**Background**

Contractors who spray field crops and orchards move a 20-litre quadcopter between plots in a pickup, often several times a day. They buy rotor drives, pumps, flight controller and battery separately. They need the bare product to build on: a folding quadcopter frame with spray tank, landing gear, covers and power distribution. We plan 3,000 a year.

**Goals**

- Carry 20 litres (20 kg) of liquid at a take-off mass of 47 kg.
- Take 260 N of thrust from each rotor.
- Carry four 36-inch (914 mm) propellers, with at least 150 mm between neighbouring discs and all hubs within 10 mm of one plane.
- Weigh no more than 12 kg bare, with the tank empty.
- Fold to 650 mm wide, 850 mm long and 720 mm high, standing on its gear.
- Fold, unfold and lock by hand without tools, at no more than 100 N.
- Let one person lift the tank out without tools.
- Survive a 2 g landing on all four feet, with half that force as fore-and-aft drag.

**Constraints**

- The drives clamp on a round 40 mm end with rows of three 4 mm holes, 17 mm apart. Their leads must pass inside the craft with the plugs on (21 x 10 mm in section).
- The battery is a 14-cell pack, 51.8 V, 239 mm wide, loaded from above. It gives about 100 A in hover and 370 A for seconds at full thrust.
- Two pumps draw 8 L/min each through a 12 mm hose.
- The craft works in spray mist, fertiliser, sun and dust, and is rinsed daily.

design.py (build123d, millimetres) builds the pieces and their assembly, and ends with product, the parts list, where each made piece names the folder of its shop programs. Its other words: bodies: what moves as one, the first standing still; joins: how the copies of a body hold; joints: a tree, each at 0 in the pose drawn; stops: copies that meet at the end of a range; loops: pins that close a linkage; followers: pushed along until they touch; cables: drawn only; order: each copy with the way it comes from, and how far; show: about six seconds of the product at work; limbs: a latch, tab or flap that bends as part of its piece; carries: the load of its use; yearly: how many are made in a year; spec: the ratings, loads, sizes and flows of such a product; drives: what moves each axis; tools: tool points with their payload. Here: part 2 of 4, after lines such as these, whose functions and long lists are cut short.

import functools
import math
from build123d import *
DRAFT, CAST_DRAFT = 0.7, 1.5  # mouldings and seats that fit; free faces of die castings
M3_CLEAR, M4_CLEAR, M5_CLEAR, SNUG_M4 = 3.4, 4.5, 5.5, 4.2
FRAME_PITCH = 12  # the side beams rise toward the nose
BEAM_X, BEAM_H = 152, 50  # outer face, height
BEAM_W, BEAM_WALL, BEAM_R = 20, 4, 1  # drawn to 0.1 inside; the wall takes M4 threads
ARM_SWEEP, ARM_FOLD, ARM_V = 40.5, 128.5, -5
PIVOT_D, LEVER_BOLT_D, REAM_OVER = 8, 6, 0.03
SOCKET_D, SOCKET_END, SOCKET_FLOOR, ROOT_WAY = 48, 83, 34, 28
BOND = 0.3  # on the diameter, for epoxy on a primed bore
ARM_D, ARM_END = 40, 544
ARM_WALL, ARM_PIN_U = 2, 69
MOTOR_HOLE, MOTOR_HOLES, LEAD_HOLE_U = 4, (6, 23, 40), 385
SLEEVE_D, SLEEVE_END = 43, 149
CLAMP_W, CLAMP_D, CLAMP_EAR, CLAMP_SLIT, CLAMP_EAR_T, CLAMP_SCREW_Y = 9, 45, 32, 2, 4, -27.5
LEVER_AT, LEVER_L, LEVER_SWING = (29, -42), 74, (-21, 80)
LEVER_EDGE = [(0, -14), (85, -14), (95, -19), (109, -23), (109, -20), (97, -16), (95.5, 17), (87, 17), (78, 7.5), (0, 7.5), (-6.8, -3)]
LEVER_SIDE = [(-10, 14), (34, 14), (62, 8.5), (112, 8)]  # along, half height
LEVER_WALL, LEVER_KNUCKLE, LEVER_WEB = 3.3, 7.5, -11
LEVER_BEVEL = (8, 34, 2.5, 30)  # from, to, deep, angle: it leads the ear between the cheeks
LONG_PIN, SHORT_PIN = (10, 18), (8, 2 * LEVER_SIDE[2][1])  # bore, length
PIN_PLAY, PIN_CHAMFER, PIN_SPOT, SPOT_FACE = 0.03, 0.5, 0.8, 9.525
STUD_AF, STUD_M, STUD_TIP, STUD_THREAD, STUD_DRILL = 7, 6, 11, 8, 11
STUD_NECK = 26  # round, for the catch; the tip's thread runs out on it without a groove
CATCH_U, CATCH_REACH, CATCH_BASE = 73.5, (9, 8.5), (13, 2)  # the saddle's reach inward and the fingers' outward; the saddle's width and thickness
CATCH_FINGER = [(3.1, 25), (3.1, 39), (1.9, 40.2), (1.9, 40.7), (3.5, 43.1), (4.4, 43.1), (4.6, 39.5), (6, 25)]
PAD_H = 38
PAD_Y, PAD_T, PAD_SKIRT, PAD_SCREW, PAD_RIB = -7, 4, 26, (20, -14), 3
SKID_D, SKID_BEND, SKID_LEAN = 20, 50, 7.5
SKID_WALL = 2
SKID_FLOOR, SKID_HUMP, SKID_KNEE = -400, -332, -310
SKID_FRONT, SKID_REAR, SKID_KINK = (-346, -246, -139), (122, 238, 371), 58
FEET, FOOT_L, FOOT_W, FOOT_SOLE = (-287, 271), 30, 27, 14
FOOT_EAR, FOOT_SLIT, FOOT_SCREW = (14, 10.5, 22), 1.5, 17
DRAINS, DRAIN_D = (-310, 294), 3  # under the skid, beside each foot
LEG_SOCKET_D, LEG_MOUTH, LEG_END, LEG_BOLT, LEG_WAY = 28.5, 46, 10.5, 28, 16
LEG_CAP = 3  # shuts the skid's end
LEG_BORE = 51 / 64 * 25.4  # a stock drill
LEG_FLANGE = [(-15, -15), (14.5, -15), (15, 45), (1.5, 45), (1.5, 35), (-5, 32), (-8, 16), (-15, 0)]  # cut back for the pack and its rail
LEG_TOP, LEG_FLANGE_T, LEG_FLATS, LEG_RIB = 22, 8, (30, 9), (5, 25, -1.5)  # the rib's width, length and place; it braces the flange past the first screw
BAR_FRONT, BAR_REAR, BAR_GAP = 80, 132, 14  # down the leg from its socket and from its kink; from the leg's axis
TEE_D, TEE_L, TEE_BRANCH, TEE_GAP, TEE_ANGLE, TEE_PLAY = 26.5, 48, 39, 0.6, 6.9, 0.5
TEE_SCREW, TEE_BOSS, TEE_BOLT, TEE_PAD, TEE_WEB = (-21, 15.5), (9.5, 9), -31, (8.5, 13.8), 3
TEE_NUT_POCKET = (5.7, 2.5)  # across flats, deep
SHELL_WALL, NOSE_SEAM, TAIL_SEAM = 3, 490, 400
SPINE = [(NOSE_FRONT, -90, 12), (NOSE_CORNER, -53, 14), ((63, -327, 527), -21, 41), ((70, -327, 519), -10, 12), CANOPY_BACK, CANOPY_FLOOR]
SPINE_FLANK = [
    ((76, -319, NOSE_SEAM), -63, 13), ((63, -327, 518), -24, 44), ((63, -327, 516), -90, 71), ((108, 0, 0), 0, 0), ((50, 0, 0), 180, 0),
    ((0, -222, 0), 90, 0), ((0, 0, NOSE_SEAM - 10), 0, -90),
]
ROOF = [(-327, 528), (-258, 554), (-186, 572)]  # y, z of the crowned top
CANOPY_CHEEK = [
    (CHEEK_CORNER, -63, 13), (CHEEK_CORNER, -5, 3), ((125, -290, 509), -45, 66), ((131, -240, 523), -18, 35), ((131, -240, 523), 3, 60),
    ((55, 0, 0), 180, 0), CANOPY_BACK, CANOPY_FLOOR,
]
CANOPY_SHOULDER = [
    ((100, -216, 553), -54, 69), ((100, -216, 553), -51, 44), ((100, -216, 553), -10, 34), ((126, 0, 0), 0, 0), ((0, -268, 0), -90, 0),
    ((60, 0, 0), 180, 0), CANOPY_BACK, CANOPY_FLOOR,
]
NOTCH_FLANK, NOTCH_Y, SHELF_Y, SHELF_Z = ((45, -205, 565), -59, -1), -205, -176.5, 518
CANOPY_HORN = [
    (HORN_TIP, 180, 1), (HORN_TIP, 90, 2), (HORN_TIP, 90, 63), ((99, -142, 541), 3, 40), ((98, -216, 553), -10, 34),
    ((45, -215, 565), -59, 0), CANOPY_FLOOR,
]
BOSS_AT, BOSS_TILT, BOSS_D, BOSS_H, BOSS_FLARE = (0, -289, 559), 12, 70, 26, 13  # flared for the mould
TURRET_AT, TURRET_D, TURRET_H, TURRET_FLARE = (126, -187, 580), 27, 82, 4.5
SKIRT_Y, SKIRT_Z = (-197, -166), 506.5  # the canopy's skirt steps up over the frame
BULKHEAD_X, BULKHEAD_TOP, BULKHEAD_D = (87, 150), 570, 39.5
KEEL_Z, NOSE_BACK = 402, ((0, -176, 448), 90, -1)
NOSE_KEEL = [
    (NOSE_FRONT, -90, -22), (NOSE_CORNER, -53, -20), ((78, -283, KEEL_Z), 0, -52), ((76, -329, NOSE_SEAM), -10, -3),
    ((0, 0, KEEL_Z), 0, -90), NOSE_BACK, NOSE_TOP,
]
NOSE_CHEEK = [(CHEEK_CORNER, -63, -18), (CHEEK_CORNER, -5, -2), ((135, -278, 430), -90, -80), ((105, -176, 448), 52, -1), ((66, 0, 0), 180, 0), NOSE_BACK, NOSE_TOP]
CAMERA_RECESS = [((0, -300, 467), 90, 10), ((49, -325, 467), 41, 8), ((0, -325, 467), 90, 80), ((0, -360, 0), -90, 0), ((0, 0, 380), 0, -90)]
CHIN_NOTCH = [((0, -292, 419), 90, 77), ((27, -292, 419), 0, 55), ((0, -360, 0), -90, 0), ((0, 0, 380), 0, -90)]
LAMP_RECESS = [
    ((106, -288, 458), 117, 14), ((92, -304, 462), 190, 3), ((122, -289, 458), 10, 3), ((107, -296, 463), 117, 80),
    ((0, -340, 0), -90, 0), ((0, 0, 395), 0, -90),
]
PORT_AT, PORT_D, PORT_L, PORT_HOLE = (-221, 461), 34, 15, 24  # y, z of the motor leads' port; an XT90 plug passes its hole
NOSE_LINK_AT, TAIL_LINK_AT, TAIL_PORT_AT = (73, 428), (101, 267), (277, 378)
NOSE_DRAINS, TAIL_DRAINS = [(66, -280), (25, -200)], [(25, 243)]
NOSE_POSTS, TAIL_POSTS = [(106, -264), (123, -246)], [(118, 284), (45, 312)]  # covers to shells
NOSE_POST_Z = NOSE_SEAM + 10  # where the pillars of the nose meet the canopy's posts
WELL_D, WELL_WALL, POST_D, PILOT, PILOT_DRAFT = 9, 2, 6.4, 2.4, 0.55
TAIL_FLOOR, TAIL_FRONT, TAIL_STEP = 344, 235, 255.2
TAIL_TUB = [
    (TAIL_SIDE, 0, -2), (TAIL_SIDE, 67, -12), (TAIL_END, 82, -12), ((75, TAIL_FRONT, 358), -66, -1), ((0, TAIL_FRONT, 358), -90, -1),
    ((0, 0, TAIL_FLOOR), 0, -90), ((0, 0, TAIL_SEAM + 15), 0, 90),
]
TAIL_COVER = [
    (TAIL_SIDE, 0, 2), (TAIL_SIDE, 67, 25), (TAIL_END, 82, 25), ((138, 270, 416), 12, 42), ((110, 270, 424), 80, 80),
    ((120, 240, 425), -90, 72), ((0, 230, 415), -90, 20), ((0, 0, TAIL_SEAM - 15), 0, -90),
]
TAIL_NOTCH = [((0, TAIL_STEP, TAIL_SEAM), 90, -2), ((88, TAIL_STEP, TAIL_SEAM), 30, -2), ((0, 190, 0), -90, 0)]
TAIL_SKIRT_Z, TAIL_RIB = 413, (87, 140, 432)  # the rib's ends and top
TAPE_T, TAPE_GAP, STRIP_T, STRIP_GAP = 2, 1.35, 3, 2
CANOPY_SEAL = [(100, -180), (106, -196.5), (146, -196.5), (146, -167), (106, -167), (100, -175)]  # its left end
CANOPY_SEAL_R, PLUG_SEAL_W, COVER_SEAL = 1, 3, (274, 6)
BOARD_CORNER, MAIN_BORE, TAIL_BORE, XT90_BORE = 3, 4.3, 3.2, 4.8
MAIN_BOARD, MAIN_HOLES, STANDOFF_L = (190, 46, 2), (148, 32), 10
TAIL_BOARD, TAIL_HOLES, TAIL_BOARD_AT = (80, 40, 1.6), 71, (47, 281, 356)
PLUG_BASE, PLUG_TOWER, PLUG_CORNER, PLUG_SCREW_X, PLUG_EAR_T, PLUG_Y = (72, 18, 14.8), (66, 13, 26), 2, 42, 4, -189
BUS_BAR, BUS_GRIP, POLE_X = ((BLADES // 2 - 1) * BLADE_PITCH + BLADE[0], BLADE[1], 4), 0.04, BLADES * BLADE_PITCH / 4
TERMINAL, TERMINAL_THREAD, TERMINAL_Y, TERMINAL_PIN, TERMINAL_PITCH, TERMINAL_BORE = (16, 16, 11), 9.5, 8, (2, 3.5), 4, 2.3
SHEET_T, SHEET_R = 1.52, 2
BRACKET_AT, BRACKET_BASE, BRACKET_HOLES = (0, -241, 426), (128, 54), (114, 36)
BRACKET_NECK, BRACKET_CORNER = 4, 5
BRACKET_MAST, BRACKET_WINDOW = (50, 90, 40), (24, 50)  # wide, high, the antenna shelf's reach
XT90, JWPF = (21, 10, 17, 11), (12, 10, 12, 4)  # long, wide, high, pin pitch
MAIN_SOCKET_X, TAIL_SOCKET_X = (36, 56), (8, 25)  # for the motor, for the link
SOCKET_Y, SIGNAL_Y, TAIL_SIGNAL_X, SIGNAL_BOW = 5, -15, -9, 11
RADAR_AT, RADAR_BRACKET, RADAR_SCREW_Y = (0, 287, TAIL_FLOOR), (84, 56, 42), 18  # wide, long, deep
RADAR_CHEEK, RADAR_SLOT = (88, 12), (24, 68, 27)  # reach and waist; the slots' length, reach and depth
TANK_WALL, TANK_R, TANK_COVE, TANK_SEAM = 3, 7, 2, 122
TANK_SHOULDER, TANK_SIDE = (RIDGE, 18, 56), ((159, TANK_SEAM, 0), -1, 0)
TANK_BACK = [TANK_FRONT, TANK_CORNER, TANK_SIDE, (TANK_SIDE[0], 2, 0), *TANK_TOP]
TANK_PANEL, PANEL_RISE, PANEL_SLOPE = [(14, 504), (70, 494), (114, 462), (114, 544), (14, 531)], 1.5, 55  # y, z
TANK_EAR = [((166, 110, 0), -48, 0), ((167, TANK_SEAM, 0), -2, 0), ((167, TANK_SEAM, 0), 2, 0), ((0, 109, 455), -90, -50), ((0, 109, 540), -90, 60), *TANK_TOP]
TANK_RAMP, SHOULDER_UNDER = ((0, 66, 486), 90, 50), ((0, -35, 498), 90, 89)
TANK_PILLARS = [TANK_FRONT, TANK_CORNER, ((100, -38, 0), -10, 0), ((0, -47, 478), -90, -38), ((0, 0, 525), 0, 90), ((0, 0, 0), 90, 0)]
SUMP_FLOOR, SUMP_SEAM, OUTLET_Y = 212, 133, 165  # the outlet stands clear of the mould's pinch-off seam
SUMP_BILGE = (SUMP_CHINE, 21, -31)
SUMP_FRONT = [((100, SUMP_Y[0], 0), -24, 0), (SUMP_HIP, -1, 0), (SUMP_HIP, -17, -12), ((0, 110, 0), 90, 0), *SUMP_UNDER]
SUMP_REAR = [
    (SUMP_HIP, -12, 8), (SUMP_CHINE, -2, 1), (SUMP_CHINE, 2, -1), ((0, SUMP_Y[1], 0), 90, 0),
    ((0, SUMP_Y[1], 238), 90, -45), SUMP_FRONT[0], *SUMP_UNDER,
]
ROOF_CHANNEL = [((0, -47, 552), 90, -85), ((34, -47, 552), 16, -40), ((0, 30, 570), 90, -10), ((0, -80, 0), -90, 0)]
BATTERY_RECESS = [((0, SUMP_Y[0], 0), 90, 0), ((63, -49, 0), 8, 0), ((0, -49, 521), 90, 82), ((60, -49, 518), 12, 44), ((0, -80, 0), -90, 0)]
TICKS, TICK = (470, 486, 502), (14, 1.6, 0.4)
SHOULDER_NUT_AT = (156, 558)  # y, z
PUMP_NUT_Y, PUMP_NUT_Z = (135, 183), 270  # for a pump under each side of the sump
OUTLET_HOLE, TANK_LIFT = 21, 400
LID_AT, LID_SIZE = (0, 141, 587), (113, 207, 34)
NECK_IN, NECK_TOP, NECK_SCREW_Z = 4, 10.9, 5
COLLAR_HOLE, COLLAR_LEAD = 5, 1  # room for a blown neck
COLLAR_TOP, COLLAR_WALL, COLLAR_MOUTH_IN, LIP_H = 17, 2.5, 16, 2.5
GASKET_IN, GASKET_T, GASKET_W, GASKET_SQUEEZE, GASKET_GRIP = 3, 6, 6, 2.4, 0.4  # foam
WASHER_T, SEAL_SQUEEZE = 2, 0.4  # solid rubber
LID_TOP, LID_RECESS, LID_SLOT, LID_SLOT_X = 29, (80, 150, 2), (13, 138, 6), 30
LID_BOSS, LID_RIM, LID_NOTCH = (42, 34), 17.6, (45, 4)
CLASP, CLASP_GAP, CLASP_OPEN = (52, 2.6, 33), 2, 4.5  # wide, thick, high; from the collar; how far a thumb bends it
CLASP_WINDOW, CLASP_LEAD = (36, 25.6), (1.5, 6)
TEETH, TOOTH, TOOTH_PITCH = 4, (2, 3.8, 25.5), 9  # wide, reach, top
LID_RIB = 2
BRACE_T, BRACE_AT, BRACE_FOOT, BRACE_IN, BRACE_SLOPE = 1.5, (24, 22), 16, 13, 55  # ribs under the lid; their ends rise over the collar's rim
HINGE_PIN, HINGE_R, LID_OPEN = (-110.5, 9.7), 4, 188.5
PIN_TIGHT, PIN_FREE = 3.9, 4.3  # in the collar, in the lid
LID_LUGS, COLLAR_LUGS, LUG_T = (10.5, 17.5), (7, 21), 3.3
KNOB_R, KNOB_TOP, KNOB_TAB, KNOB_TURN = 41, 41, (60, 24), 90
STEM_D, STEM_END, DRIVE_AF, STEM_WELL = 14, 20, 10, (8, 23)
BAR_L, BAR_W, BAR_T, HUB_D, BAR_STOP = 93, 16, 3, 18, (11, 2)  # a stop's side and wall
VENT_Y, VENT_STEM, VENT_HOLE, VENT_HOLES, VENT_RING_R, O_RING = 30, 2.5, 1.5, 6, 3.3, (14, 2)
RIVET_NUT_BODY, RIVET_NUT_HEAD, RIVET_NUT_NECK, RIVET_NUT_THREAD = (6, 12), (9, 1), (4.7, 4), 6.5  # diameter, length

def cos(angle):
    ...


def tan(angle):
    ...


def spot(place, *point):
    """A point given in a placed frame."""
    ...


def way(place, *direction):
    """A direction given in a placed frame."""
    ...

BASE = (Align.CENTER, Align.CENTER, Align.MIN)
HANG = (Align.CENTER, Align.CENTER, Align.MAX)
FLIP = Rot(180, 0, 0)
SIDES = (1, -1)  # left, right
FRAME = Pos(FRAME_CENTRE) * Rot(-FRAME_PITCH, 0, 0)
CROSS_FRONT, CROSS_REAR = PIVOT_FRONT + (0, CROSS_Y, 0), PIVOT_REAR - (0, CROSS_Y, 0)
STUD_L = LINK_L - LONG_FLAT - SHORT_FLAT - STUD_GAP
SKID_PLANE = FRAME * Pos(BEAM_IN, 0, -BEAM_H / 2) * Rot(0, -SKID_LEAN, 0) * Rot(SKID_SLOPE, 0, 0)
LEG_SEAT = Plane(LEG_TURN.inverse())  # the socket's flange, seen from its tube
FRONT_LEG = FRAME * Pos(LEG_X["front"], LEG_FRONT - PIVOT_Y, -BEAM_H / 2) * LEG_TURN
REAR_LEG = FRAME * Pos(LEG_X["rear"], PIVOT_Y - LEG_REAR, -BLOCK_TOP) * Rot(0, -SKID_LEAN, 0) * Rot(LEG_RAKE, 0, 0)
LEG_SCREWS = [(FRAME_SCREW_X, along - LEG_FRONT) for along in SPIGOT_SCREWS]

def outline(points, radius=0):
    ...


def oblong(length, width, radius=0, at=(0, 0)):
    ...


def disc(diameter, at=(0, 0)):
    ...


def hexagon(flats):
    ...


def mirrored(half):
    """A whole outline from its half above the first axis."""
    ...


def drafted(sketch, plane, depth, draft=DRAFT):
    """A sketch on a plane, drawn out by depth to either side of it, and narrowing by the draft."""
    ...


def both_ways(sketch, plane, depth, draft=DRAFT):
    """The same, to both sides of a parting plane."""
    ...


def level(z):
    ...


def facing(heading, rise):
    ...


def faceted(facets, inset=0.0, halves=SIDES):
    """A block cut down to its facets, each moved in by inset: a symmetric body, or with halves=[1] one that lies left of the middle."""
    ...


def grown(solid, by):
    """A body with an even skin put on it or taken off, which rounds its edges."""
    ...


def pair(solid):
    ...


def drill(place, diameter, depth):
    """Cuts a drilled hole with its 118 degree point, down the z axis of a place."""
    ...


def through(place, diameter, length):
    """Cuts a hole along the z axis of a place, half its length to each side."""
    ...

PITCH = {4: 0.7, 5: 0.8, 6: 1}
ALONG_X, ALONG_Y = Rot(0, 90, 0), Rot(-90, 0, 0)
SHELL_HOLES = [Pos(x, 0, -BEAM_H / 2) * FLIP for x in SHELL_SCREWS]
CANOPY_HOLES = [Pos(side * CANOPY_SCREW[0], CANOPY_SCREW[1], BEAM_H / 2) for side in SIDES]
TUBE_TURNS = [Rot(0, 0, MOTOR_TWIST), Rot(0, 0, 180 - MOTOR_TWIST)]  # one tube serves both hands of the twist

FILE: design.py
def make_arm_tube():
    """Roll-wrapped carbon tube, ground, cut and drilled; it fits motor clamps for 40 mm. A ply of glass keeps the carbon off the root."""
    length = ARM_END - SOCKET_FLOOR
    with BuildPart() as tube:
        with BuildSketch():
            Circle(ARM_D / 2)
            Circle(ARM_D / 2 - ARM_WALL, mode=Mode.SUBTRACT)
        extrude(amount=length)
        for back in MOTOR_HOLES:
            for across in (ALONG_X, ALONG_Y):
                through(Pos(0, 0, length - back) * across, MOTOR_HOLE, 2 * ARM_D)
        through(Pos(0, 0, LEAD_HOLE_U - SOCKET_FLOOR) * ALONG_X, MOTOR_HOLE, 2 * ARM_D)
        for turn in TUBE_TURNS:
            through(turn.inverse() * Pos(0, -ARM_D / 2, ARM_PIN_U - SOCKET_FLOOR) * ALONG_Y, SNUG_M4, 10)
    return tube.part


def make_arm_sleeve():
    with BuildPart() as sleeve:
        with BuildSketch():
            Circle(SLEEVE_D / 2)
            Circle((ARM_D + BOND) / 2, mode=Mode.SUBTRACT)
        extrude(amount=SLEEVE_END - SOCKET_END)
    return sleeve.part


CLAMP_SCREW = Pos(0, CLAMP_SCREW_Y, 0) * ALONG_X


@functools.cache
def clamp_moulding():
    with BuildPart() as clamp:
        add(both_ways(disc(CLAMP_D), Plane.XY, CLAMP_W / 2))
        add(both_ways(oblong(CLAMP_SLIT + 2 * CLAMP_EAR_T, 14, 1, (0, 7 - CLAMP_EAR)), Plane.XY, CLAMP_W / 2))
        for side in SIDES:
            add(drafted(disc(ARM_D + CLAMP_W * tan(DRAFT)), level(side * CLAMP_W / 2), -side * CLAMP_W / 2), mode=Mode.SUBTRACT)
            add(drafted(oblong(CLAMP_SLIT, 20, 0, (0, 5 - CLAMP_EAR)), level(side * CLAMP_W / 2), -side * CLAMP_W / 2), mode=Mode.SUBTRACT)
    return clamp.part


def make_sleeve_clamp():
    """A slit ring at the sleeve's end; its screw also takes the hose clip of the spray line."""
    with BuildPart() as clamp:
        add(clamp_moulding())
        through(CLAMP_SCREW, M3_CLEAR, 20)
    return clamp.part


def lever_sides(wall=0):
    """The lever seen from the arm: its outside, or the channel within its cheeks."""
    shape = outline(mirrored([(x, z - wall) for x, z in LEVER_SIDE]))
    top = max(y for _, y in LEVER_EDGE) + 1
    fall = (LEVER_WEB if wall else min(y for _, y in LEVER_EDGE) - 1) - top
    with BuildSketch() as wider:
        add(shape)
        offset(amount=top * tan(DRAFT), kind=Kind.INTERSECTION)
    return drafted(wider.sketch, Plane.XZ.offset(-top), -fall)


def lever_profile():
    with BuildSketch() as profile:
        Polygon(*LEVER_EDGE, align=None)
        Circle(LEVER_KNUCKLE)
    return profile.sketch


def lever_bevel():
    start, end, deep, angle = LEVER_BEVEL
    half = LEVER_SIDE[0][1] - LEVER_WALL + deep * tan(angle)
    return drafted(oblong(end - start, 2 * half, 0, ((start + end) / 2, 0)), Plane.XZ.offset(-LEVER_KNUCKLE), deep + 1, angle)


OVER_SLEEVE = Pos(0, ARM_V - LEVER_AT[1], 0) * ALONG_X


@functools.cache
def lever_casting():
    with BuildPart() as lever:
        extrude(lever_profile(), 20, both=True)
        add(lever_sides(), mode=Mode.INTERSECT)
        add([lever_sides(LEVER_WALL), lever_bevel()], mode=Mode.SUBTRACT)
        through(OVER_SLEEVE, SLEEVE_D, 300)  # the claws lie on the arm's sleeve
    return lever.part


def make_latch_lever():
    with BuildPart() as lever:
        add(lever_casting())
        through(Pos(), LEVER_BOLT_D + REAM_OVER, 40)
        through(Pos(LEVER_L, 0, 0), SHORT_PIN[0], 40)
    return lever.part


def cross_pin(size, hole, seats):
    """A tempered and ground pin with a cross hole along x, which starts in a spot face."""
    bore, length = size
    with BuildPart() as pin:
        Cylinder((bore - PIN_PLAY) / 2, length)
        chamfer(pin.edges().filter_by(GeomType.CIRCLE), PIN_CHAMFER)
        through(ALONG_X, hole, 2 * bore)
        with Locations(*(Rot(0, 90 * side, 0) * Pos(0, 0, bore / 2 - PIN_SPOT) for side in seats)):
            Cylinder(SPOT_FACE / 2, bore, align=BASE, mode=Mode.SUBTRACT)
    return pin.part


def make_long_pin():
    return cross_pin(LONG_PIN, STUD_M, [1])


def make_short_pin():
    return cross_pin(SHORT_PIN, SNUG_M4, SIDES)


def make_link_stud():
    """Screwed out of the long pin until the lever takes 50 N to shut; the M4 screw in its other end then locks it to the short pin."""
    with BuildPart() as stud:
        with Locations((0, 0, -STUD_TIP)):
            Cylinder(STUD_M / 2, STUD_TIP + STUD_NECK, align=BASE)
        chamfer(stud.edges().sort_by(Axis.Z)[0], PIN_CHAMFER)
        with BuildSketch(level(STUD_NECK)):
            add(hexagon(STUD_AF))
        extrude(amount=STUD_L - STUD_NECK)
        with Locations((0, 0, STUD_L)):
            Cylinder(2, STUD_THREAD, align=HANG, mode=Mode.SUBTRACT)
        drill(Pos(0, 0, STUD_L), 4 - PITCH[4], STUD_DRILL)
    return stud.part


CATCH_SCREW = Pos(0, -SOCKET_D / 2 - CATCH_BASE[1], ARM_PIN_U - CATCH_U) * Rot(90, 0, 0)


@functools.cache
def catch_moulding():
    """A saddle and two fingers; z runs along the arm."""
    (inward, outward), (wide, thick) = CATCH_REACH, CATCH_BASE
    saddle = oblong(wide, 2 * thick, 0.5, (0, -SOCKET_D / 2))
    with BuildPart() as catch:
        add([drafted(saddle, Plane.XY, reach) for reach in (-inward, outward)])
        add(pair(drafted(outline([(x, -y) for x, y in CATCH_FINGER]), Plane.XY, outward)))
        for reach in (-inward, outward):
            add(drafted(disc(SOCKET_D), Plane.XY, reach, -PILOT_DRAFT), mode=Mode.SUBTRACT)
    return catch.part


def make_lever_catch():
    """Holds the link, and with it the lever, past dead centre when wear has taken the preload."""
    with BuildPart() as catch:
        add(catch_moulding())
        through(CATCH_SCREW, SNUG_M4, 4 * CATCH_BASE[1])
    return catch.part


# ---- Landing gear

def skid_corners():
    """The corners of the skid's centre line, nose to tail, as (0, s, t)."""
    front, rear = SKID_PLANE.inverse() * FRONT_LEG, SKID_PLANE.inverse() * REAR_LEG
    down = way(front, 0, 0, -1)
    knee = front.position + down * ((SKID_KNEE - front.position.Z) / down.Z)
    heights = (SKID_FLOOR, SKID_FLOOR, SKID_HUMP, SKID_HUMP, SKID_FLOOR, SKID_FLOOR)
    low = [Vector(0, s, t) for s, t in zip((*SKID_FRONT, *SKID_REAR), heights)]
    return [Vector(0, p.Y, p.Z) for p in (spot(front, 0, 0, -LEG_END), knee, *low, spot(rear, 0, 0, -SKID_KINK), spot(rear, 0, 0, -LEG_END))]


def skid_bolts():
    """The places of the cross holes at the skid's two ends."""
    corners = skid_corners()
    return [Pos(end + (toward - end).normalized() * (LEG_BOLT - LEG_END)) * ALONG_X for end, toward in ((corners[0], corners[1]), (corners[-1], corners[-2]))]


SKID_DRAINS = [Pos(0, s, SKID_FLOOR - SKID_D / 2) * FLIP for s in DRAINS]


def make_skid():
    corners = skid_corners()
    with BuildPart() as skid:
        with BuildLine() as path:
            FilletPolyline(*corners, radius=SKID_BEND)
        with BuildSketch(Plane(corners[0], z_dir=corners[1] - corners[0])):
            Circle(SKID_D / 2)
            Circle(SKID_D / 2 - SKID_WALL, mode=Mode.SUBTRACT)
        sweep(path=path.wire())
        for bolt in skid_bolts():
            through(bolt, SNUG_M4, 2 * SKID_D)
        for drain in SKID_DRAINS:
            through(drain, DRAIN_D, 3 * SKID_WALL)
    return skid.part


def leg_cores():
    hollow = drafted(disc(LEG_WAY), level(-LEG_END - 1), 30, CAST_DRAFT).split(LEG_SEAT.offset(-LEG_CAP), Keep.BOTTOM)
    return [drafted(disc(SKID_D - 0.3), level(-LEG_MOUTH), LEG_MOUTH - LEG_END), hollow]


@functools.cache
def leg_casting():
    """A sleeve along z under a slanting flange."""
    top = LEG_TOP
    with BuildPart() as socket:
        add(drafted(outline(LEG_FLANGE, 4), level(top), -2 * top, CAST_DRAFT))
        split(bisect_by=LEG_SEAT.offset(-LEG_FLANGE_T), keep=Keep.TOP)
        add(drafted(disc(LEG_SOCKET_D), level(top), -top - LEG_MOUTH))
        add(drafted(oblong(*LEG_FLATS, 1), level(top), -top - LEG_BOLT - 7))
        rib = drafted(oblong(*LEG_RIB[:2], 1, (LEG_RIB[2], LEG_RIB[1] / 2 + 6)), level(top), -top - LEG_MOUTH + 6)
        add(rib.split(Plane((0, LEG_SOCKET_D / 2, 10 - LEG_MOUTH), z_dir=(0, -40, 15)), Keep.TOP))
        split(bisect_by=LEG_SEAT, keep=Keep.BOTTOM)
        for core in leg_cores():
            add(core, mode=Mode.SUBTRACT)
    return socket.part


LEG_HOLES = [LEG_SEAT.location * Pos(x, y, -LEG_FLANGE_T) * FLIP for x, y in LEG_SCREWS]
LEG_CROSS = Pos(0, 0, -LEG_BOLT) * ALONG_X
LEG_GRIP = LEG_FLATS[0] / 2 - (LEG_TOP + LEG_BOLT - 3.5) * tan(DRAFT)


def make_leg_socket_a():
    """Front left and rear right."""
    with BuildPart() as socket:
        add(leg_casting())
        drill(Pos(0, 0, -LEG_MOUTH) * FLIP, LEG_BORE, LEG_MOUTH - LEG_END)
        through(LEG_CROSS, SNUG_M4, 40)
        for hole in LEG_HOLES:
            through(hole, M5_CLEAR, 3 * LEG_FLANGE_T)
    return socket.part


def make_leg_socket_b():
    return mirror(make_leg_socket_a(), Plane.YZ)


def tee_place(point, up):
    """The left tee's frame: y nearly up the leg, -x along the crossbar."""
    across = Vector(1, 0, 0).cross(up).normalized()
    return Plane(point, x_dir=up.cross(across), z_dir=across).location * Rot(0, 0, -TEE_ANGLE)


def tee_places():
    *_, heel, kink, _ = (spot(SKID_PLANE, corner) for corner in skid_corners())
    up = (kink - heel).normalized()
    return [tee_place(spot(FRONT_LEG, 0, 0, -BAR_FRONT), way(FRONT_LEG, 0, 0, 1)), tee_place(kink - up * BAR_REAR, up)]


TEES = tee_places()
TEE_SCREWS = [Pos(TEE_SCREW[0], side * TEE_SCREW[1], 0) for side in SIDES]
BAR_ENDS = [spot(tee, -BAR_GAP, 0, 0).X for tee in TEES]
BAR_BOLTS = [spot(tee, TEE_BOLT, 0, 0) for tee in TEES]


def make_tee_half_a():
    """Half a tee: it clamps the leg, and is bolted through the crossbar."""
    leg, branch = Rot(0, 0, TEE_ANGLE) * ALONG_Y, Rot(0, -90, 0)
    seam, r, (pocket, pocket_depth) = level(TEE_GAP / 2), TEE_D / 2, TEE_NUT_POCKET
    ends = [tuple(spot(Rot(0, 0, TEE_ANGLE), x, y, 0))[:2] for x, y in ((-r - 12, -TEE_L / 2), (r + 2, -TEE_L / 2), (r + 2, TEE_L / 2), (-r - 12, TEE_L / 2))]
    with BuildPart() as half:
        with Locations(leg):
            Cylinder(r, TEE_L + 4)
        with Locations(branch):
            Cylinder(r - 0.2, TEE_BRANCH + 2, align=BASE)
        add(drafted(outline([*ends, (-TEE_BRANCH, r + 2), (-TEE_BRANCH, -r - 2)]), seam, TEE_D, 1), mode=Mode.INTERSECT)
        web = [(-r + 4, -TEE_L / 2 + 1), (-r + 1, TEE_L / 2 - 3), (TEE_SCREW[0] - 4, r + 4), (TEE_BOLT, r - 3), (TEE_BOLT, 3 - r), (TEE_SCREW[0] - 4, -r - 4)]
        add(drafted(outline(web, 2), seam, TEE_WEB, 1))
        for screw in TEE_SCREWS:
            add(screw * drafted(disc(TEE_BOSS[0]), seam, TEE_BOSS[1] + pocket_depth - TEE_GAP / 2, 1))
        add(drafted(disc(TEE_PAD[0], (TEE_BOLT, 0)), level(SKID_D / 2), TEE_PAD[1] - SKID_D / 2, 1))
        through(leg, SKID_D, 2 * TEE_L)
        with Locations(branch):
            Cylinder((SKID_D + TEE_PLAY) / 2, 2 * TEE_BRANCH, align=BASE, mode=Mode.SUBTRACT)
        for screw in TEE_SCREWS:
            add(screw * drafted(disc(M3_CLEAR + 0.2), seam, TEE_D), mode=Mode.SUBTRACT)
            add(screw * drafted(hexagon(pocket), level(TEE_BOSS[1]), 2 * pocket_depth, 0), mode=Mode.SUBTRACT)
        through(Pos(TEE_BOLT, 0, 0), M4_CLEAR, 40)
    return half.part


def make_tee_half_b():
    return mirror(make_tee_half_a(), Plane.XY)


def crossbar(end):
    with BuildPart() as bar:
        with BuildSketch(Plane.YZ):
            Circle(SKID_D / 2)
            Circle(SKID_D / 2 - SKID_WALL, mode=Mode.SUBTRACT)
        extrude(amount=round(BAR_ENDS[end]), both=True)
        for side in SIDES:
            through(Pos(side * BAR_BOLTS[end].X, 0, 0), M4_CLEAR, 2 * SKID_D)
    return bar.part


def make_front_crossbar():
    return crossbar(0)


def make_rear_crossbar():
    return crossbar(1)


FOOT_CROSS = Pos(0, FOOT_SCREW, 0) * ALONG_X


def make_foot():
    """A rubber shoe that wraps round the skid; z runs along the tube, y up."""
    long, thick, high = FOOT_EAR
    with BuildPart() as foot:
        with BuildSketch():
            Circle(FOOT_W / 2 - 0.5)
            with Locations((0, -FOOT_SOLE / 2 - 1)):
                RectangleRounded(FOOT_W, FOOT_SOLE - 2, 2)
        extrude(amount=FOOT_L / 2, both=True)
        with BuildSketch(Plane.YZ):
            Polygon((SKID_D / 2, -long / 2 - 3), (high, 2 - long / 2), (high, long / 2 - 2), (SKID_D / 2, long / 2 + 3), align=None)
        extrude(amount=thick / 2, both=True)
        Cylinder(SKID_D / 2, FOOT_L, mode=Mode.SUBTRACT)
        Box(FOOT_SLIT, high, FOOT_L, align=(Align.CENTER, Align.MIN, Align.CENTER), mode=Mode.SUBTRACT)
        through(FOOT_CROSS, M3_CLEAR, 2 * thick)
    return foot.part


# ---- Nose and tail. Each shell is its skin less the same skin a wall further in.
# Foam seals the seams and grommets the leads against spray and rinsing; what still gets in drains out, and the boards are varnished.

def rounded(facets, inset, halves=SIDES):
    """A faceted body; at its outer face the edges are rounded by one wall."""
    return faceted(facets, inset, halves) if inset else grown(faceted(facets, SHELL_WALL, halves), SHELL_WALL)


def flared(place, diameter, flare, depth, inset):
    """A cone that hangs from a place, with a rounded top edge."""
    r = diameter / 2 - inset * (1 / cos(flare) - tan(flare))
    with BuildPart() as cone:
        with Locations(place * Pos(0, 0, -inset)):
            Cone(r + (depth - inset) * tan(flare), r, depth - inset, align=HANG)
        if not inset:
            fillet(cone.edges().filter_by(GeomType.CIRCLE).sort_by(SortBy.RADIUS)[0], SHELL_WALL)
    return cone.part


@functools.cache
def canopy_skin(inset):
    roof = Edge.make_three_point_arc(*((0, y, z) for y, z in ROOF))
    crown = Solid.make_cylinder(roof.radius - (inset or SHELL_WALL), 400, Plane(roof.arc_center - (200, 0, 0), z_dir=(1, 0, 0)))
    above_shelf = [NOTCH_FLANK, ((0, NOTCH_Y, 565), -90, -1), ((0, 0, SHELF_Z), 0, -90)]
    behind_shelf = [NOTCH_FLANK, ((0, SHELF_Y, SHELF_Z), -90, -1)]
    with BuildPart() as skin:
        spine = (faceted(SPINE, inset or SHELL_WALL) & crown).solid()
        add(spine if inset else grown(spine, SHELL_WALL))
        for facets in (CANOPY_CHEEK, SPINE_FLANK, CANOPY_SHOULDER):
            add(pair(rounded(facets, inset, [1])))
        add(flared(Pos(BOSS_AT) * Rot(BOSS_TILT, 0, 0), BOSS_D, BOSS_FLARE, BOSS_H, inset))
        add(pair(flared(Pos(TURRET_AT), TURRET_D, TURRET_FLARE, TURRET_H, inset)))
        for notch in (above_shelf, behind_shelf):
            add(faceted(notch, -inset), mode=Mode.SUBTRACT)
        add(pair(rounded(CANOPY_HORN, inset, [1])))
    return skin.part


def under_canopy():
    """All that lies below the canopy's rim, which steps up over the crossbeam and again over the seats."""
    (fore, aft), over_beam = SKIRT_Y, CROSS_FRONT.Z + BEAM_H / 2 + STRIP_GAP
    rim = [(0, SKIRT_Z), (aft + 1, SKIRT_Z), (aft, over_beam), (fore, over_beam), (fore - 1, NOSE_SEAM), (-400, NOSE_SEAM)]
    return drafted(outline([(-400, 300), (0, 300), *rim]), Plane.YZ.offset(-250), 500, 0)


def bulkhead():
    """Carries the shelf's back wall on to the canopy's side, round the left turret."""
    (start, end), top, wall_y = BULKHEAD_X, level(BULKHEAD_TOP), SHELF_Y - SHELL_WALL / 2
    with BuildPart() as wall:
        add(drafted(disc(BULKHEAD_D, TURRET_AT[:2]), top, NOSE_SEAM - BULKHEAD_TOP, 0.5))
        split(bisect_by=Plane((0, wall_y, 0), z_dir=(0, 1, 0)))
        add(drafted(oblong(end - start, SHELL_WALL, 0, ((start + end) / 2, wall_y)), top, NOSE_SEAM - BULKHEAD_TOP, 0.5))
        add(flared(Pos(TURRET_AT), TURRET_D, TURRET_FLARE, TURRET_AT[2] - NOSE_SEAM, SHELL_WALL), mode=Mode.SUBTRACT)
    return wall.part


def posts(points, seam, length):
    """Bosses for tapping screws, from a cover's rim up into its roof."""
    return [Solid.make_cone(POST_D / 2, POST_D / 2 + length * tan(DRAFT), length, Plane((side * x, y, seam))) for x, y in points for side in SIDES]


def well(place, depth, wall=0):
    """A well for a screw, whose head bears at the place's origin; with a wall, the pillar round it."""
    r = WELL_D / 2 + wall
    floor = SHELL_WALL if wall else 0
    return place * Solid.make_cone(r, r + (depth + floor) * tan(DRAFT), depth + floor, Plane((0, 0, -floor)))


def sink_wells(skin, wells):
    """Adds a pillar for each (place, hole), and hollows it from outside."""
    for place, hole in wells:
        add(well(place, 100, WELL_WALL) & skin)
    for place, hole in wells:
        add(well(place, 110), mode=Mode.SUBTRACT)
        through(place, hole, 3 * SHELL_WALL)


CANOPY_WELLS = [(Pos(CROSS_FRONT) * hole * Pos(0, 0, SHELL_WALL), M4_CLEAR) for hole in CANOPY_HOLES]
NOSE_WELLS = [(Pos(side * x, y, NOSE_POST_Z - SHELL_WALL) * FLIP, M3_CLEAR) for x, y in NOSE_POSTS for side in SIDES]
NOSE_MOUNTS = [(Pos(CROSS_FRONT) * hole * Pos(0, 0, SHELL_WALL), M4_CLEAR) for hole in SHELL_HOLES]
TAIL_WELLS = [(Pos(side * x, y, TAIL_SEAM - SHELL_WALL) * FLIP, M3_CLEAR) for x, y in TAIL_POSTS for side in SIDES]
TAIL_MOUNTS = [(Pos(CROSS_REAR) * hole * Pos(0, 0, SHELL_WALL), M4_CLEAR) for hole in SHELL_HOLES]


def plug_window():
    return drafted(oblong(PLUG_TOWER[0] + 1, PLUG_TOWER[1] + 1, PLUG_CORNER, (0, PLUG_Y)), level(SHELF_Z + 1), -SHELL_WALL - 2, 2)


def add_posts(points, seam, skin, room):
    for post in posts(points, seam, 60):
        add(post & skin)
    for x, y in points:
        roof = max(hit.Z for hit, _ in room.find_intersection_points(Axis((x, y, seam), (0, 0, 1))))
        for side in SIDES:
            add(drafted(disc(PILOT, (side * x, y)), level(seam), roof - seam - 1, PILOT_DRAFT), mode=Mode.SUBTRACT)


def make_canopy():
    """Covers the satellite receiver under its boss and a heading antenna in each turret."""
    with BuildPart() as canopy:
        add(canopy_skin(0))
        add(canopy_skin(SHELL_WALL), mode=Mode.SUBTRACT)
        add([wall & canopy_skin(SHELL_WALL / 2) for wall in pair(bulkhead())])
        add(under_canopy(), mode=Mode.SUBTRACT)
        add_posts(NOSE_POSTS, NOSE_POST_Z, canopy_skin(SHELL_WALL / 2), canopy_skin(SHELL_WALL))
        sink_wells(canopy_skin(SHELL_WALL / 2), CANOPY_WELLS)
        add(plug_window(), mode=Mode.SUBTRACT)
    return canopy.part


CANOPY_SEAL_EDGE = [*CANOPY_SEAL, *((-x, y) for x, y in reversed(CANOPY_SEAL))]


def make_canopy_seal():
    """Stuck on the crossbeam and the seats, under the canopy's back wall and turrets."""
    with BuildPart() as seal:
        extrude(outline(CANOPY_SEAL_EDGE, CANOPY_SEAL_R), STRIP_T, dir=(0, 0, 1))
    return seal.part


def make_plug_seal():
    """Lies round the plug's tower, under the canopy's shelf."""
    long, wide, _ = PLUG_TOWER
    with BuildPart() as seal:
        with BuildSketch():
            RectangleRounded(long + 2 * PLUG_SEAL_W, wide + 2 * PLUG_SEAL_W, PLUG_CORNER + PLUG_SEAL_W)
            RectangleRounded(long, wide, PLUG_CORNER, mode=Mode.SUBTRACT)
        extrude(amount=STRIP_T)
    return seal.part


@functools.cache
def nose_skin(inset):
    with BuildPart() as skin:
        add(rounded(NOSE_KEEL, inset))
        add(pair(rounded(NOSE_CHEEK, inset, [1])))
        add([faceted(CAMERA_RECESS, -inset), faceted(CHIN_NOTCH, -inset), *pair(faceted(LAMP_RECESS, -inset, [1]))], mode=Mode.SUBTRACT)
    return skin.part


def over_shell(seam, crossbeam, end, gap):
    """All that lies above a shell's rim, which keeps a gap to its cover and steps down round the crossbeam."""
    top, step_y, step_z = seam - gap, crossbeam.Y + end * (BEAM_W / 2 + gap), crossbeam.Z - BEAM_H / 2 - gap
    far, lean = end * 450, end * (top - step_z) / 2 * tan(PILOT_DRAFT)
    return drafted(outline([(far, top), (step_y + lean, top), (step_y - lean, step_z), (0, step_z), (0, 600), (far, 600)]), Plane.YZ.offset(-250), 500, 0)


def over_nose(gap=TAPE_GAP):
    return over_shell(NOSE_SEAM, CROSS_FRONT, -1, gap)


def rim_tape(skin, over):
    """Foam tape, as it is stuck all round a shell's rim."""
    with BuildPart() as tape:
        add(skin(0))
        add(over(), mode=Mode.INTERSECT)
        add([skin(SHELL_WALL), over(TAPE_GAP - TAPE_T)], mode=Mode.SUBTRACT)
    return tape.part


def drain(points, floor):
    for x, y in points:
        for side in SIDES:
            through(Pos(side * x, y, floor), DRAIN_D, 3 * SHELL_WALL)

def on_facet(facet, side, x=None, y=None, z=None):
    """The place on a facet that has two given coordinates; its z axis is the facet's normal."""
    point, heading, rise = facet
    normal, known = facing(heading, rise), Vector(x or 0, y or 0, z)
    free = Vector(x is None, y is None, 0)
    at = known + free * ((Vector(point) - known).dot(normal) / free.dot(normal))
    return Plane((side * at.X, at.Y, at.Z), z_dir=(side * normal.X, normal.Y, normal.Z)).location


NOSE_PORTS = [on_facet(NOSE_CHEEK[1], side, y=PORT_AT[0], z=PORT_AT[1]) for side in SIDES]
NOSE_LINKS = [on_facet(NOSE_BACK, side, x=NOSE_LINK_AT[0], z=NOSE_LINK_AT[1]) for side in SIDES]
TAIL_PORTS = [on_facet(TAIL_TUB[0], side, y=TAIL_PORT_AT[0], z=TAIL_PORT_AT[1]) for side in SIDES]
TAIL_LINKS = [Pos(side * TAIL_LINK_AT[0], TAIL_LINK_AT[1], TAIL_FLOOR) * FLIP for side in SIDES]
BRACKET_SCREWS = [Pos(BRACKET_AT) * Pos(i * BRACKET_HOLES[0] / 2, j * BRACKET_HOLES[1] / 2, 0) for i in SIDES for j in SIDES]
TAIL_BOARDS = [Pos(side * TAIL_BOARD_AT[0], *TAIL_BOARD_AT[1:]) * Rot(0, 0, 90 - 90 * side) for side in SIDES]
RADAR_HOLES = [Pos(RADAR_AT) * Pos(0, side * RADAR_SCREW_Y, 0) for side in SIDES]
TAIL_BOARD_SCREWS = [board * Pos(side * TAIL_HOLES / 2, 0, 0) for board in TAIL_BOARDS for side in SIDES]


def add_studs(places, floor):
    """Bosses for tapping screws that stand on a shell's floor."""
    for place in places:
        height = place.position.Z - floor - SHELL_WALL / 2
        with Locations(place):
            Cone(POST_D / 2 + height * tan(DRAFT), POST_D / 2, height, align=HANG)
        add(drafted(disc(PILOT), Plane(place), SHELL_WALL / 2 - height, PILOT_DRAFT), mode=Mode.SUBTRACT)


def across(place):
    """The plane at a place that faces straight out to the craft's side."""
    return Plane(place.position, z_dir=(math.copysign(1, place.position.X), 0, 0))


@functools.cache
def nose_moulding():
    with BuildPart() as shell:
        add(nose_skin(0))
        add(nose_skin(SHELL_WALL), mode=Mode.SUBTRACT)
        add(over_nose(), mode=Mode.SUBTRACT)
        sink_wells(nose_skin(SHELL_WALL / 2), NOSE_MOUNTS + NOSE_WELLS)
        add(over_nose().cut(nose_skin(SHELL_WALL)), mode=Mode.SUBTRACT)  # the tape runs past the pillars
        drain(NOSE_DRAINS, KEEL_Z)
        add_studs(BRACKET_SCREWS, KEEL_Z)
        for port in NOSE_PORTS:
            plane = across(port)
            spout = drafted(disc(PORT_D), plane.offset(-SHELL_WALL), PORT_L + SHELL_WALL, 1)
            add(spout.cut(drafted(disc(PORT_D - 2 * WELL_WALL - 0.5), plane.offset(PORT_L), -PORT_L - SHELL_WALL, 1), nose_skin(SHELL_WALL / 2)))
    return shell.part


def make_nose_shell():
    """The lower nose, with recesses for a camera and two lamps, and a port for each front motor's leads."""
    with BuildPart() as shell:
        add(nose_moulding())
        for port in NOSE_PORTS + NOSE_LINKS:
            through(port, PORT_HOLE, 3 * SHELL_WALL)
    return shell.part


def make_nose_seal():
    return rim_tape(nose_skin, over_nose)


@functools.cache
def tail_skin(inset):
    return rounded(TAIL_TUB, inset)


def over_tail(gap=TAPE_GAP):
    return over_shell(TAIL_SEAM, CROSS_REAR, 1, gap)


@functools.cache
def tail_moulding():
    with BuildPart() as shell:
        add(tail_skin(0))
        add(tail_skin(SHELL_WALL), mode=Mode.SUBTRACT)
        add(over_tail(), mode=Mode.SUBTRACT)
        sink_wells(tail_skin(SHELL_WALL / 2), TAIL_WELLS + TAIL_MOUNTS)
        add(over_tail().cut(tail_skin(SHELL_WALL)), mode=Mode.SUBTRACT)  # the tape runs past the pillars
        drain(TAIL_DRAINS, TAIL_FLOOR)
        add_studs(TAIL_BOARD_SCREWS, TAIL_FLOOR)
        for hole in TAIL_LINKS:
            through(hole, PORT_HOLE, 3 * SHELL_WALL)
        for hole in RADAR_HOLES:
            through(hole, M4_CLEAR, 3 * SHELL_WALL)
    return shell.part


def make_tail_shell():
    with BuildPart() as shell:
        add(tail_moulding())
        for port in TAIL_PORTS:
            through(port, PORT_HOLE, 3 * SHELL_WALL)
    return shell.part


def make_tail_seal():
    return rim_tape(tail_skin, over_tail)


@functools.cache
def cover_skin(inset):
    with BuildPart() as skin:
        add(rounded(TAIL_COVER, inset))
        add(faceted(TAIL_NOTCH, -inset), mode=Mode.SUBTRACT)
    return skin.part


def under_cover():
    step = TAIL_STEP - 0.1
    return drafted(outline([(450, TAIL_SEAM), (step, TAIL_SEAM), (step - 0.2, TAIL_SKIRT_Z), (150, TAIL_SKIRT_Z), (150, 300), (450, 300)]), Plane.YZ.offset(-250), 500, 0)


def make_tail_cover():
    """Two ribs carry its front wall on to the sides, behind the crossbeam."""
    start, end, top = TAIL_RIB
    rib = drafted(oblong(end - start, SHELL_WALL, 0, ((start + end) / 2, TAIL_STEP + SHELL_WALL / 2 - 0.3)), level(top), TAIL_SEAM - top)
    with BuildPart() as cover:
        add(cover_skin(0))
        add(cover_skin(SHELL_WALL), mode=Mode.SUBTRACT)
        add([wall & cover_skin(SHELL_WALL / 2) for wall in pair(rib)])
        add(under_cover(), mode=Mode.SUBTRACT)
        add_posts(TAIL_POSTS, TAIL_SEAM, cover_skin(SHELL_WALL / 2), cover_skin(SHELL_WALL))
    return cover.part


def make_cover_seal():
    """Foam tape on the rear crossbeam, against the cover's front wall."""
    with BuildPart() as tape:
        Box(*COVER_SEAL, STRIP_T, align=BASE)
    return tape.part


def make_avionics_bracket():
    """A deck for the flight controller, and a mast with a shelf for the satellite receiver."""
    wide, deep = BRACKET_BASE
    mast_w, mast_h, shelf = BRACKET_MAST
    mast_y, middle = -deep / 2 - SHEET_R - SHEET_T / 2 - BRACKET_NECK, SHEET_T / 2
    with BuildPart() as bracket:
        with BuildLine(Plane.YZ) as path:
            FilletPolyline((0, middle), (mast_y, middle), (mast_y, mast_h - middle), (mast_y - shelf, mast_h - middle), radius=SHEET_R + middle)
        with BuildSketch(Plane.XZ):
            with Locations((0, middle)):
                Rectangle(mast_w, SHEET_T)
        sweep(path=path.wire())
        with BuildSketch():
            RectangleRounded(wide, deep, BRACKET_CORNER)
        extrude(amount=SHEET_T)
        with GridLocations(*BRACKET_HOLES, 2, 2):
            Hole(M3_CLEAR / 2, SHEET_T)
        with BuildSketch(Plane.XZ.offset(-mast_y)):
            with Locations((0, mast_h / 2)):
                RectangleRounded(*BRACKET_WINDOW, BRACKET_CORNER)
        extrude(amount=SHEET_T, both=True, mode=Mode.SUBTRACT)
    return bracket.part


def radar_cheek():
    """A cheek beyond its bend: along the craft, and down from the tail's floor."""
    (_, long, deep), (slot, slot_y, slot_z), (reach, waist) = RADAR_BRACKET, RADAR_SLOT, RADAR_CHEEK
    bend = SHEET_R + SHEET_T
    with BuildSketch() as cheek:
        Polygon((long / 2, bend), (long / 2, waist), (-long / 2, deep), (-reach, deep), (-reach, waist), (-long / 2, waist), (-long / 2, bend), align=None)
        fillet(cheek.vertices().filter_by_position(Axis.Y, waist, deep), BRACKET_CORNER)
        with Locations((-slot_y, slot_z)):
            SlotOverall(slot, M4_CLEAR, mode=Mode.SUBTRACT)
    return cheek.sketch


def make_radar_bracket():
    """A stirrup under the tail; the buyer's height radar is tilted in the slots of its cheeks, which reach aft so that it looks past the crossbar."""
    wide, long, _ = RADAR_BRACKET
    bend = SHEET_R + SHEET_T
    with BuildPart() as bracket:
        with BuildSketch(Plane.XZ):
            add(oblong(wide, 4 * bend, bend, (0, 2 * bend)))
            add(oblong(wide - 2 * SHEET_T, 4 * bend, SHEET_R, (0, 2 * bend + SHEET_T)), mode=Mode.SUBTRACT)
        extrude(amount=long / 2, both=True)
        split(bisect_by=level(bend), keep=Keep.BOTTOM)
        with BuildSketch(Plane.YZ.offset(-wide / 2), Plane.YZ.offset(wide / 2 - SHEET_T)):
            add(radar_cheek())
        extrude(amount=SHEET_T, dir=(1, 0, 0))
        with GridLocations(0, 2 * RADAR_SCREW_Y, 1, 2):
            Hole(M4_CLEAR / 2)
    return bracket.part


TERMINAL_PINS = [(i * TERMINAL_PITCH, j * TERMINAL_PITCH) for i in (0, *SIDES) for j in (0, *SIDES)]


def make_main_board():
    with BuildPart() as board:
        with BuildSketch():
            RectangleRounded(*MAIN_BOARD[:2], BOARD_CORNER)
            with GridLocations(*MAIN_HOLES, 2, 2):
                Circle(MAIN_BORE / 2, mode=Mode.SUBTRACT)
            with Locations(*((side * POLE_X, TERMINAL_Y) for side in SIDES)), Locations(*TERMINAL_PINS):
                Circle(TERMINAL_BORE / 2, mode=Mode.SUBTRACT)
            with Locations((0, SOCKET_Y)):
                for x in MAIN_SOCKET_X:
                    with GridLocations(2 * x, XT90[3], 2, 2):
                        Circle(XT90_BORE / 2, mode=Mode.SUBTRACT)
        extrude(amount=MAIN_BOARD[2])
    return board.part


def make_tail_board():
    with BuildPart() as board:
        with BuildSketch():
            RectangleRounded(*TAIL_BOARD[:2], BOARD_CORNER)
            with GridLocations(TAIL_HOLES, 0, 2, 1):
                Circle(TAIL_BORE / 2, mode=Mode.SUBTRACT)
            with Locations(*((x, 0) for x in TAIL_SOCKET_X)), GridLocations(0, XT90[3], 1, 2):
                Circle(XT90_BORE / 2, mode=Mode.SUBTRACT)
        extrude(amount=TAIL_BOARD[2])
    return board.part


# ---- Tank and lid

def lid_outline(inset):
    wide, long, radius = LID_SIZE
    return oblong(wide - 2 * inset, long - 2 * inset, radius - inset)


@functools.cache
def tank_core():
    """The tank's facets, one edge radius further in; its neck runs on past the trim."""
    scoop = [(tuple(spot(FRAME, 0, 0, BEAM_H / 2 + PAD_H)), 90, 90 - FRAME_PITCH), SHOULDER_UNDER, TANK_RAMP, ((0, 0, 400), 0, -90), ((0, -80, 0), -90, 0)]
    on_rear_pad = (tuple(CROSS_REAR + (0, -BEAM_W / 2 - PAD_T, BEAM_H / 2 + PAD_H)), 90, -89)
    with BuildPart() as core:
        add(faceted([*TANK_BACK, on_rear_pad], TANK_R))
        add(faceted(scoop, -TANK_R), mode=Mode.SUBTRACT)
        add([faceted(facets, TANK_R) for facets in ([*TANK_EAR, on_rear_pad], TANK_PILLARS, SUMP_FRONT, SUMP_REAR)])
        add([faceted(facets, -TANK_R) for facets in (ROOF_CHANNEL, BATTERY_RECESS)], mode=Mode.SUBTRACT)
        add(drafted(lid_outline(NECK_IN + TANK_R), Plane(LID_AT).offset(-45), 110, 0))
    return core.part.solid()


@functools.cache
def tank_skin(inset):
    """The core with round edges and coves, and a raised panel on each side."""
    point, heading, _ = TANK_SIDE
    side = Plane(point, x_dir=facing(heading + 90, 0), z_dir=facing(heading, 0))
    with BuildSketch() as panel:
        add(outline([(y - TANK_SEAM, z) for y, z in TANK_PANEL]))
        if inset:
            offset(amount=-inset * tan(45 - PANEL_SLOPE / 2), kind=Kind.INTERSECTION)
    with BuildPart() as skin:
        add(grown(grown(tank_core(), TANK_R + TANK_COVE), -TANK_COVE - inset))
        add(pair(drafted(panel.sketch, side.offset(-1 - inset), 1 + PANEL_RISE, PANEL_SLOPE)))
    return skin.part


def level_ticks():
    """The level scale on each ear: short grooves that run out toward the tail."""
    long, high, deep = TICK
    return [tick for z in TICKS for tick in pair(drafted(oblong(2 * deep, high, 0, (TANK_EAR[2][0][0] - deep / 2, z)), Plane.XZ.offset(-TANK_SEAM - 3), -long - 10, 0))]


COLLAR_SCREWS = [Rot(0, 0, 90 * k) * Pos(LID_SIZE[k % 2] / 2, 0, NECK_SCREW_Z) * ALONG_X for k in range(4)]
NECK_NUTS = [Pos(LID_AT) * screw * Pos(0, 0, -NECK_IN) for screw in COLLAR_SCREWS]
SHOULDER_NUTS = [on_facet(TANK_SHOULDER, side, y=SHOULDER_NUT_AT[0], z=SHOULDER_NUT_AT[1]) for side in SIDES]
PUMP_NUTS = [on_facet(SUMP_BILGE, side, y=y, z=PUMP_NUT_Z) for side in SIDES for y in PUMP_NUT_Y]
TANK_NUTS = NECK_NUTS + SHOULDER_NUTS + PUMP_NUTS
OUTLET = Pos(0, OUTLET_Y, SUMP_FLOOR)


def make_tank():
    """Holds 21 litres to the foot of its neck: 20 and air. Its shoulders rest on the three pads; its sump hangs between the beams and carries the buyer's pumps."""
    with BuildPart() as tank:
        add(tank_skin(0))
        add(tank_skin(TANK_WALL), mode=Mode.SUBTRACT)
        split(bisect_by=level(LID_AT[2] + NECK_TOP), keep=Keep.BOTTOM)
        add(level_ticks(), mode=Mode.SUBTRACT)
        through(OUTLET, OUTLET_HOLE, 4 * TANK_WALL)
        for nut in TANK_NUTS:
            through(nut, RIVET_NUT_BODY[0], 4 * TANK_WALL)
    return tank.part


def hinge_lugs(xs, profile, seam):
    """Thin lugs at the lid's front, drafted from a parting level."""
    plates = [both_ways(oblong(LUG_T, 40, 0, (side * x, HINGE_PIN[0])), level(seam), 30) for x in xs for side in SIDES]
    return [plate & both_ways(profile, Plane.YZ, 40, 0) for plate in plates]


LID_PIN = Pos(0, *HINGE_PIN) * ALONG_X
LID_SEAM = COLLAR_TOP + GASKET_T - GASKET_SQUEEZE
GUIDE_END = STEM_END + O_RING[1] - SEAL_SQUEEZE


def clasp_window():
    return drafted(oblong(CLASP_WINDOW[0], 3 * CLASP[1], 0, (0, LID_SIZE[1] / 2 + CLASP_GAP + 1.5 * CLASP[1])), Plane.XY, CLASP_WINDOW[1], 0.5)


def clasp():
    """A springy frame at the collar's tail; its bar snaps over the lid's teeth and holds that end on the gasket."""
    (wide, thick, high), (lead, lead_h), rear = CLASP, CLASP_LEAD, LID_SIZE[1] / 2
    leg, face = (wide - CLASP_WINDOW[0]) / 2, rear + CLASP_GAP + high * tan(0.5)
    with BuildPart() as frame:
        add(drafted(oblong(wide, thick, 0, (0, rear + CLASP_GAP + thick / 2)), Plane.XY, high, 0.5))
        split(bisect_by=Plane((0, face + lead, high), z_dir=(0, -lead_h, lead)), keep=Keep.BOTTOM)
        add(clasp_window(), mode=Mode.SUBTRACT)
        add(pair(drafted(oblong(leg - 1, CLASP_GAP + 2, 0, ((wide - leg) / 2, rear + CLASP_GAP / 2)), Plane.XY, COLLAR_WALL)))
    return frame.part


@functools.cache
def collar_moulding():
    pin_y, pin_z = HINGE_PIN
    front = -LID_SIZE[1] / 2
    with BuildPart() as collar:
        add(drafted(lid_outline(0), Plane.XY, COLLAR_TOP))
        add(drafted(lid_outline(GASKET_IN + GASKET_W - GASKET_GRIP), level(COLLAR_TOP), LIP_H, 0))
        add(drafted(lid_outline(COLLAR_WALL), Plane.XY, COLLAR_TOP - COLLAR_WALL), mode=Mode.SUBTRACT)
        add(drafted(lid_outline(COLLAR_WALL - COLLAR_LEAD), Plane.XY, 3 * COLLAR_LEAD, 25), mode=Mode.SUBTRACT)
        add(drafted(lid_outline(GASKET_IN + GASKET_W + 2), level(COLLAR_TOP + LIP_H), -LIP_H, 2), mode=Mode.SUBTRACT)
        add(drafted(lid_outline(COLLAR_MOUTH_IN), level(COLLAR_TOP), -COLLAR_WALL, 2), mode=Mode.SUBTRACT)
        knuckle = outline([(front + 1, 0), (pin_y - HINGE_R - 0.3, 0), (pin_y - HINGE_R, pin_z), (front + 1, pin_z + HINGE_R)]) + disc(2 * HINGE_R, HINGE_PIN)
        add(hinge_lugs(COLLAR_LUGS, knuckle, 0))
        add(clasp())
    return collar.part


def make_collar():
    """Screwed round the tank's neck; it carries the lid's hinge, clasp and gasket."""
    with BuildPart() as collar:
        add(collar_moulding())
        through(LID_PIN, PIN_TIGHT, 60)
        for screw in COLLAR_SCREWS:
            through(screw, COLLAR_HOLE, 8)
    return collar.part


def make_gasket():
    """Soft closed-cell EPDM foam, ASTM D1056 2A1: one between neck and collar, one between collar and lid."""
    with BuildPart() as gasket:
        with BuildSketch():
            add(lid_outline(GASKET_IN))
            add(lid_outline(GASKET_IN + GASKET_W), mode=Mode.SUBTRACT)
        extrude(amount=GASKET_T)
    return gasket.part


@functools.cache
def lid_skin(inset):
    (recess_w, recess_l, recess_d), (slot_w, slot_l, slot_d), (boss_d, boss_z) = LID_RECESS, LID_SLOT, LID_BOSS
    with BuildPart() as skin:
        add(drafted(lid_outline(inset), level(LID_RIM), LID_TOP - LID_RIM - inset, 2))
        if not inset:
            chamfer(skin.faces().sort_by(Axis.Z)[-1].edges(), 1)
        add(drafted(oblong(recess_w + 2 * inset, recess_l + 2 * inset, 9 + inset), level(LID_TOP), -recess_d - inset, 5), mode=Mode.SUBTRACT)
        for side in SIDES:
            add(drafted(oblong(slot_w + 2 * inset, slot_l + 2 * inset, 4 + inset, (side * LID_SLOT_X, 0)), level(LID_TOP), -slot_d - inset, 5), mode=Mode.SUBTRACT)
        add(drafted(disc(boss_d - 2 * inset), level(LID_SEAM + 3), boss_z - inset - LID_SEAM - 3, 2))
    return skin.part


VENT = Pos(0, VENT_Y, LID_TOP - LID_RECESS[2] - COLLAR_WALL)


def lid_notches():
    """A finger notch in each side of the skirt."""
    return pair(drafted(oblong(3 * COLLAR_WALL, LID_NOTCH[0], 0, ((LID_SIZE[0] - COLLAR_WALL) / 2, 0)), level(LID_RIM), LID_NOTCH[1], 5))


def lid_braces():
    """Two ribs along and two across carry the knob's pull out to the gasket."""
    wide, long = (size - 2 * GASKET_IN - GASKET_W for size in LID_SIZE[:2])
    room = lid_skin(COLLAR_WALL / 2).split(level(LID_SEAM), Keep.TOP) + drafted(lid_outline(BRACE_IN), level(LID_SEAM), BRACE_FOOT - LID_SEAM, BRACE_SLOPE)
    with BuildPart() as braces:
        for side in SIDES:
            for rib in (oblong(BRACE_T, long, 0, (side * BRACE_AT[0], 0)), oblong(wide, BRACE_T, 0, (0, side * BRACE_AT[1]))):
                add(drafted(rib, level(LID_TOP), BRACE_FOOT - LID_TOP, 0.5))
        add(room, mode=Mode.INTERSECT)
    return braces.part


@functools.cache
def lid_moulding():
    pin_y, pin_z = HINGE_PIN
    front, (tooth_w, tooth_l, tooth_z) = -LID_SIZE[1] / 2, TOOTH
    under = LID_TOP - COLLAR_WALL / 2
    with BuildPart() as lid:
        add(lid_skin(0))
        add([lid_skin(COLLAR_WALL), *lid_notches()], mode=Mode.SUBTRACT)
        # a rib presses the gasket
        add(drafted(lid_outline(GASKET_IN + (GASKET_W - LID_RIB) / 2), level(under), LID_SEAM - under, 1).cut(drafted(lid_outline(GASKET_IN + (GASKET_W + LID_RIB) / 2), level(LID_SEAM), under - LID_SEAM, 1)))
        add(lid_braces())
        for tooth in GridLocations(TOOTH_PITCH, 0, TEETH, 1).local_locations:
            add(tooth * drafted(oblong(tooth_w, tooth_l + 1, 0, (0, (tooth_l - 1) / 2 - front)), level(LID_RIM), tooth_z - LID_RIM))
        # guide for the knob's stem, and two hollow posts that stop both arms of the bar at each end of its turn
        add(drafted(disc(STEM_D + 2 * COLLAR_WALL), level(LID_BOSS[1] - 1), GUIDE_END - LID_BOSS[1] + 1))
        add(drafted(disc(STEM_D + 0.6), level(LID_BOSS[1]), GUIDE_END - LID_BOSS[1]), mode=Mode.SUBTRACT)
        (stop, stop_wall), foot = BAR_STOP, COLLAR_TOP - COLLAR_WALL - BAR_T
        beside = (BAR_W + stop) / 2 - 0.2
        for at in ((beside, -beside), (-beside, beside)):
            post = drafted(oblong(stop, stop, 1.5, at), level(LID_BOSS[1]), foot - LID_BOSS[1])
            bore = drafted(oblong(stop - 2 * stop_wall, stop - 2 * stop_wall, 1, at), level(foot), LID_BOSS[1] - foot)
            add(post.cut(bore) & (lid_skin(COLLAR_WALL / 2) + drafted(disc(2 * LID_BOSS[0]), level(LID_SEAM + 1), -LID_SEAM, 0)))
        lug = outline([(pin_y - HINGE_R, pin_z), (pin_y + HINGE_R, pin_z), (front - 1, LID_RIM), (front + 1, LID_RIM), (front + 1, LID_TOP - 1.5), (front - 4, LID_TOP - 2.5), (pin_y - HINGE_R, LID_RIM)]) + disc(2 * HINGE_R, HINGE_PIN)
        add(hinge_lugs(LID_LUGS, lug, LID_RIM))
        through(VENT, VENT_STEM, 8)
        for hole in PolarLocations(VENT_RING_R, VENT_HOLES).local_locations:
            through(VENT * hole, VENT_HOLE, 8)
    return lid.part


def make_lid():
    """Held by its hinge in front, the knob in the middle and the clasp behind; it has two long hollows and a vent. Open, it lies on the tank."""
    with BuildPart() as lid:
        add(lid_moulding())
        through(LID_PIN, PIN_FREE, 60)
    return lid.part


def knob_outline(inset, tab=True):
    reach, wide = KNOB_TAB
    with BuildSketch() as sketch:
        RegularPolygon(KNOB_R - inset / cos(30), 6, rotation=30)
        if tab:
            with Locations((inset - reach, 0)):
                Rectangle(reach, wide - 2 * inset, align=(Align.MIN, Align.CENTER))
        fillet(sketch.vertices(), max(4 - inset, 1))
    return sketch.sketch
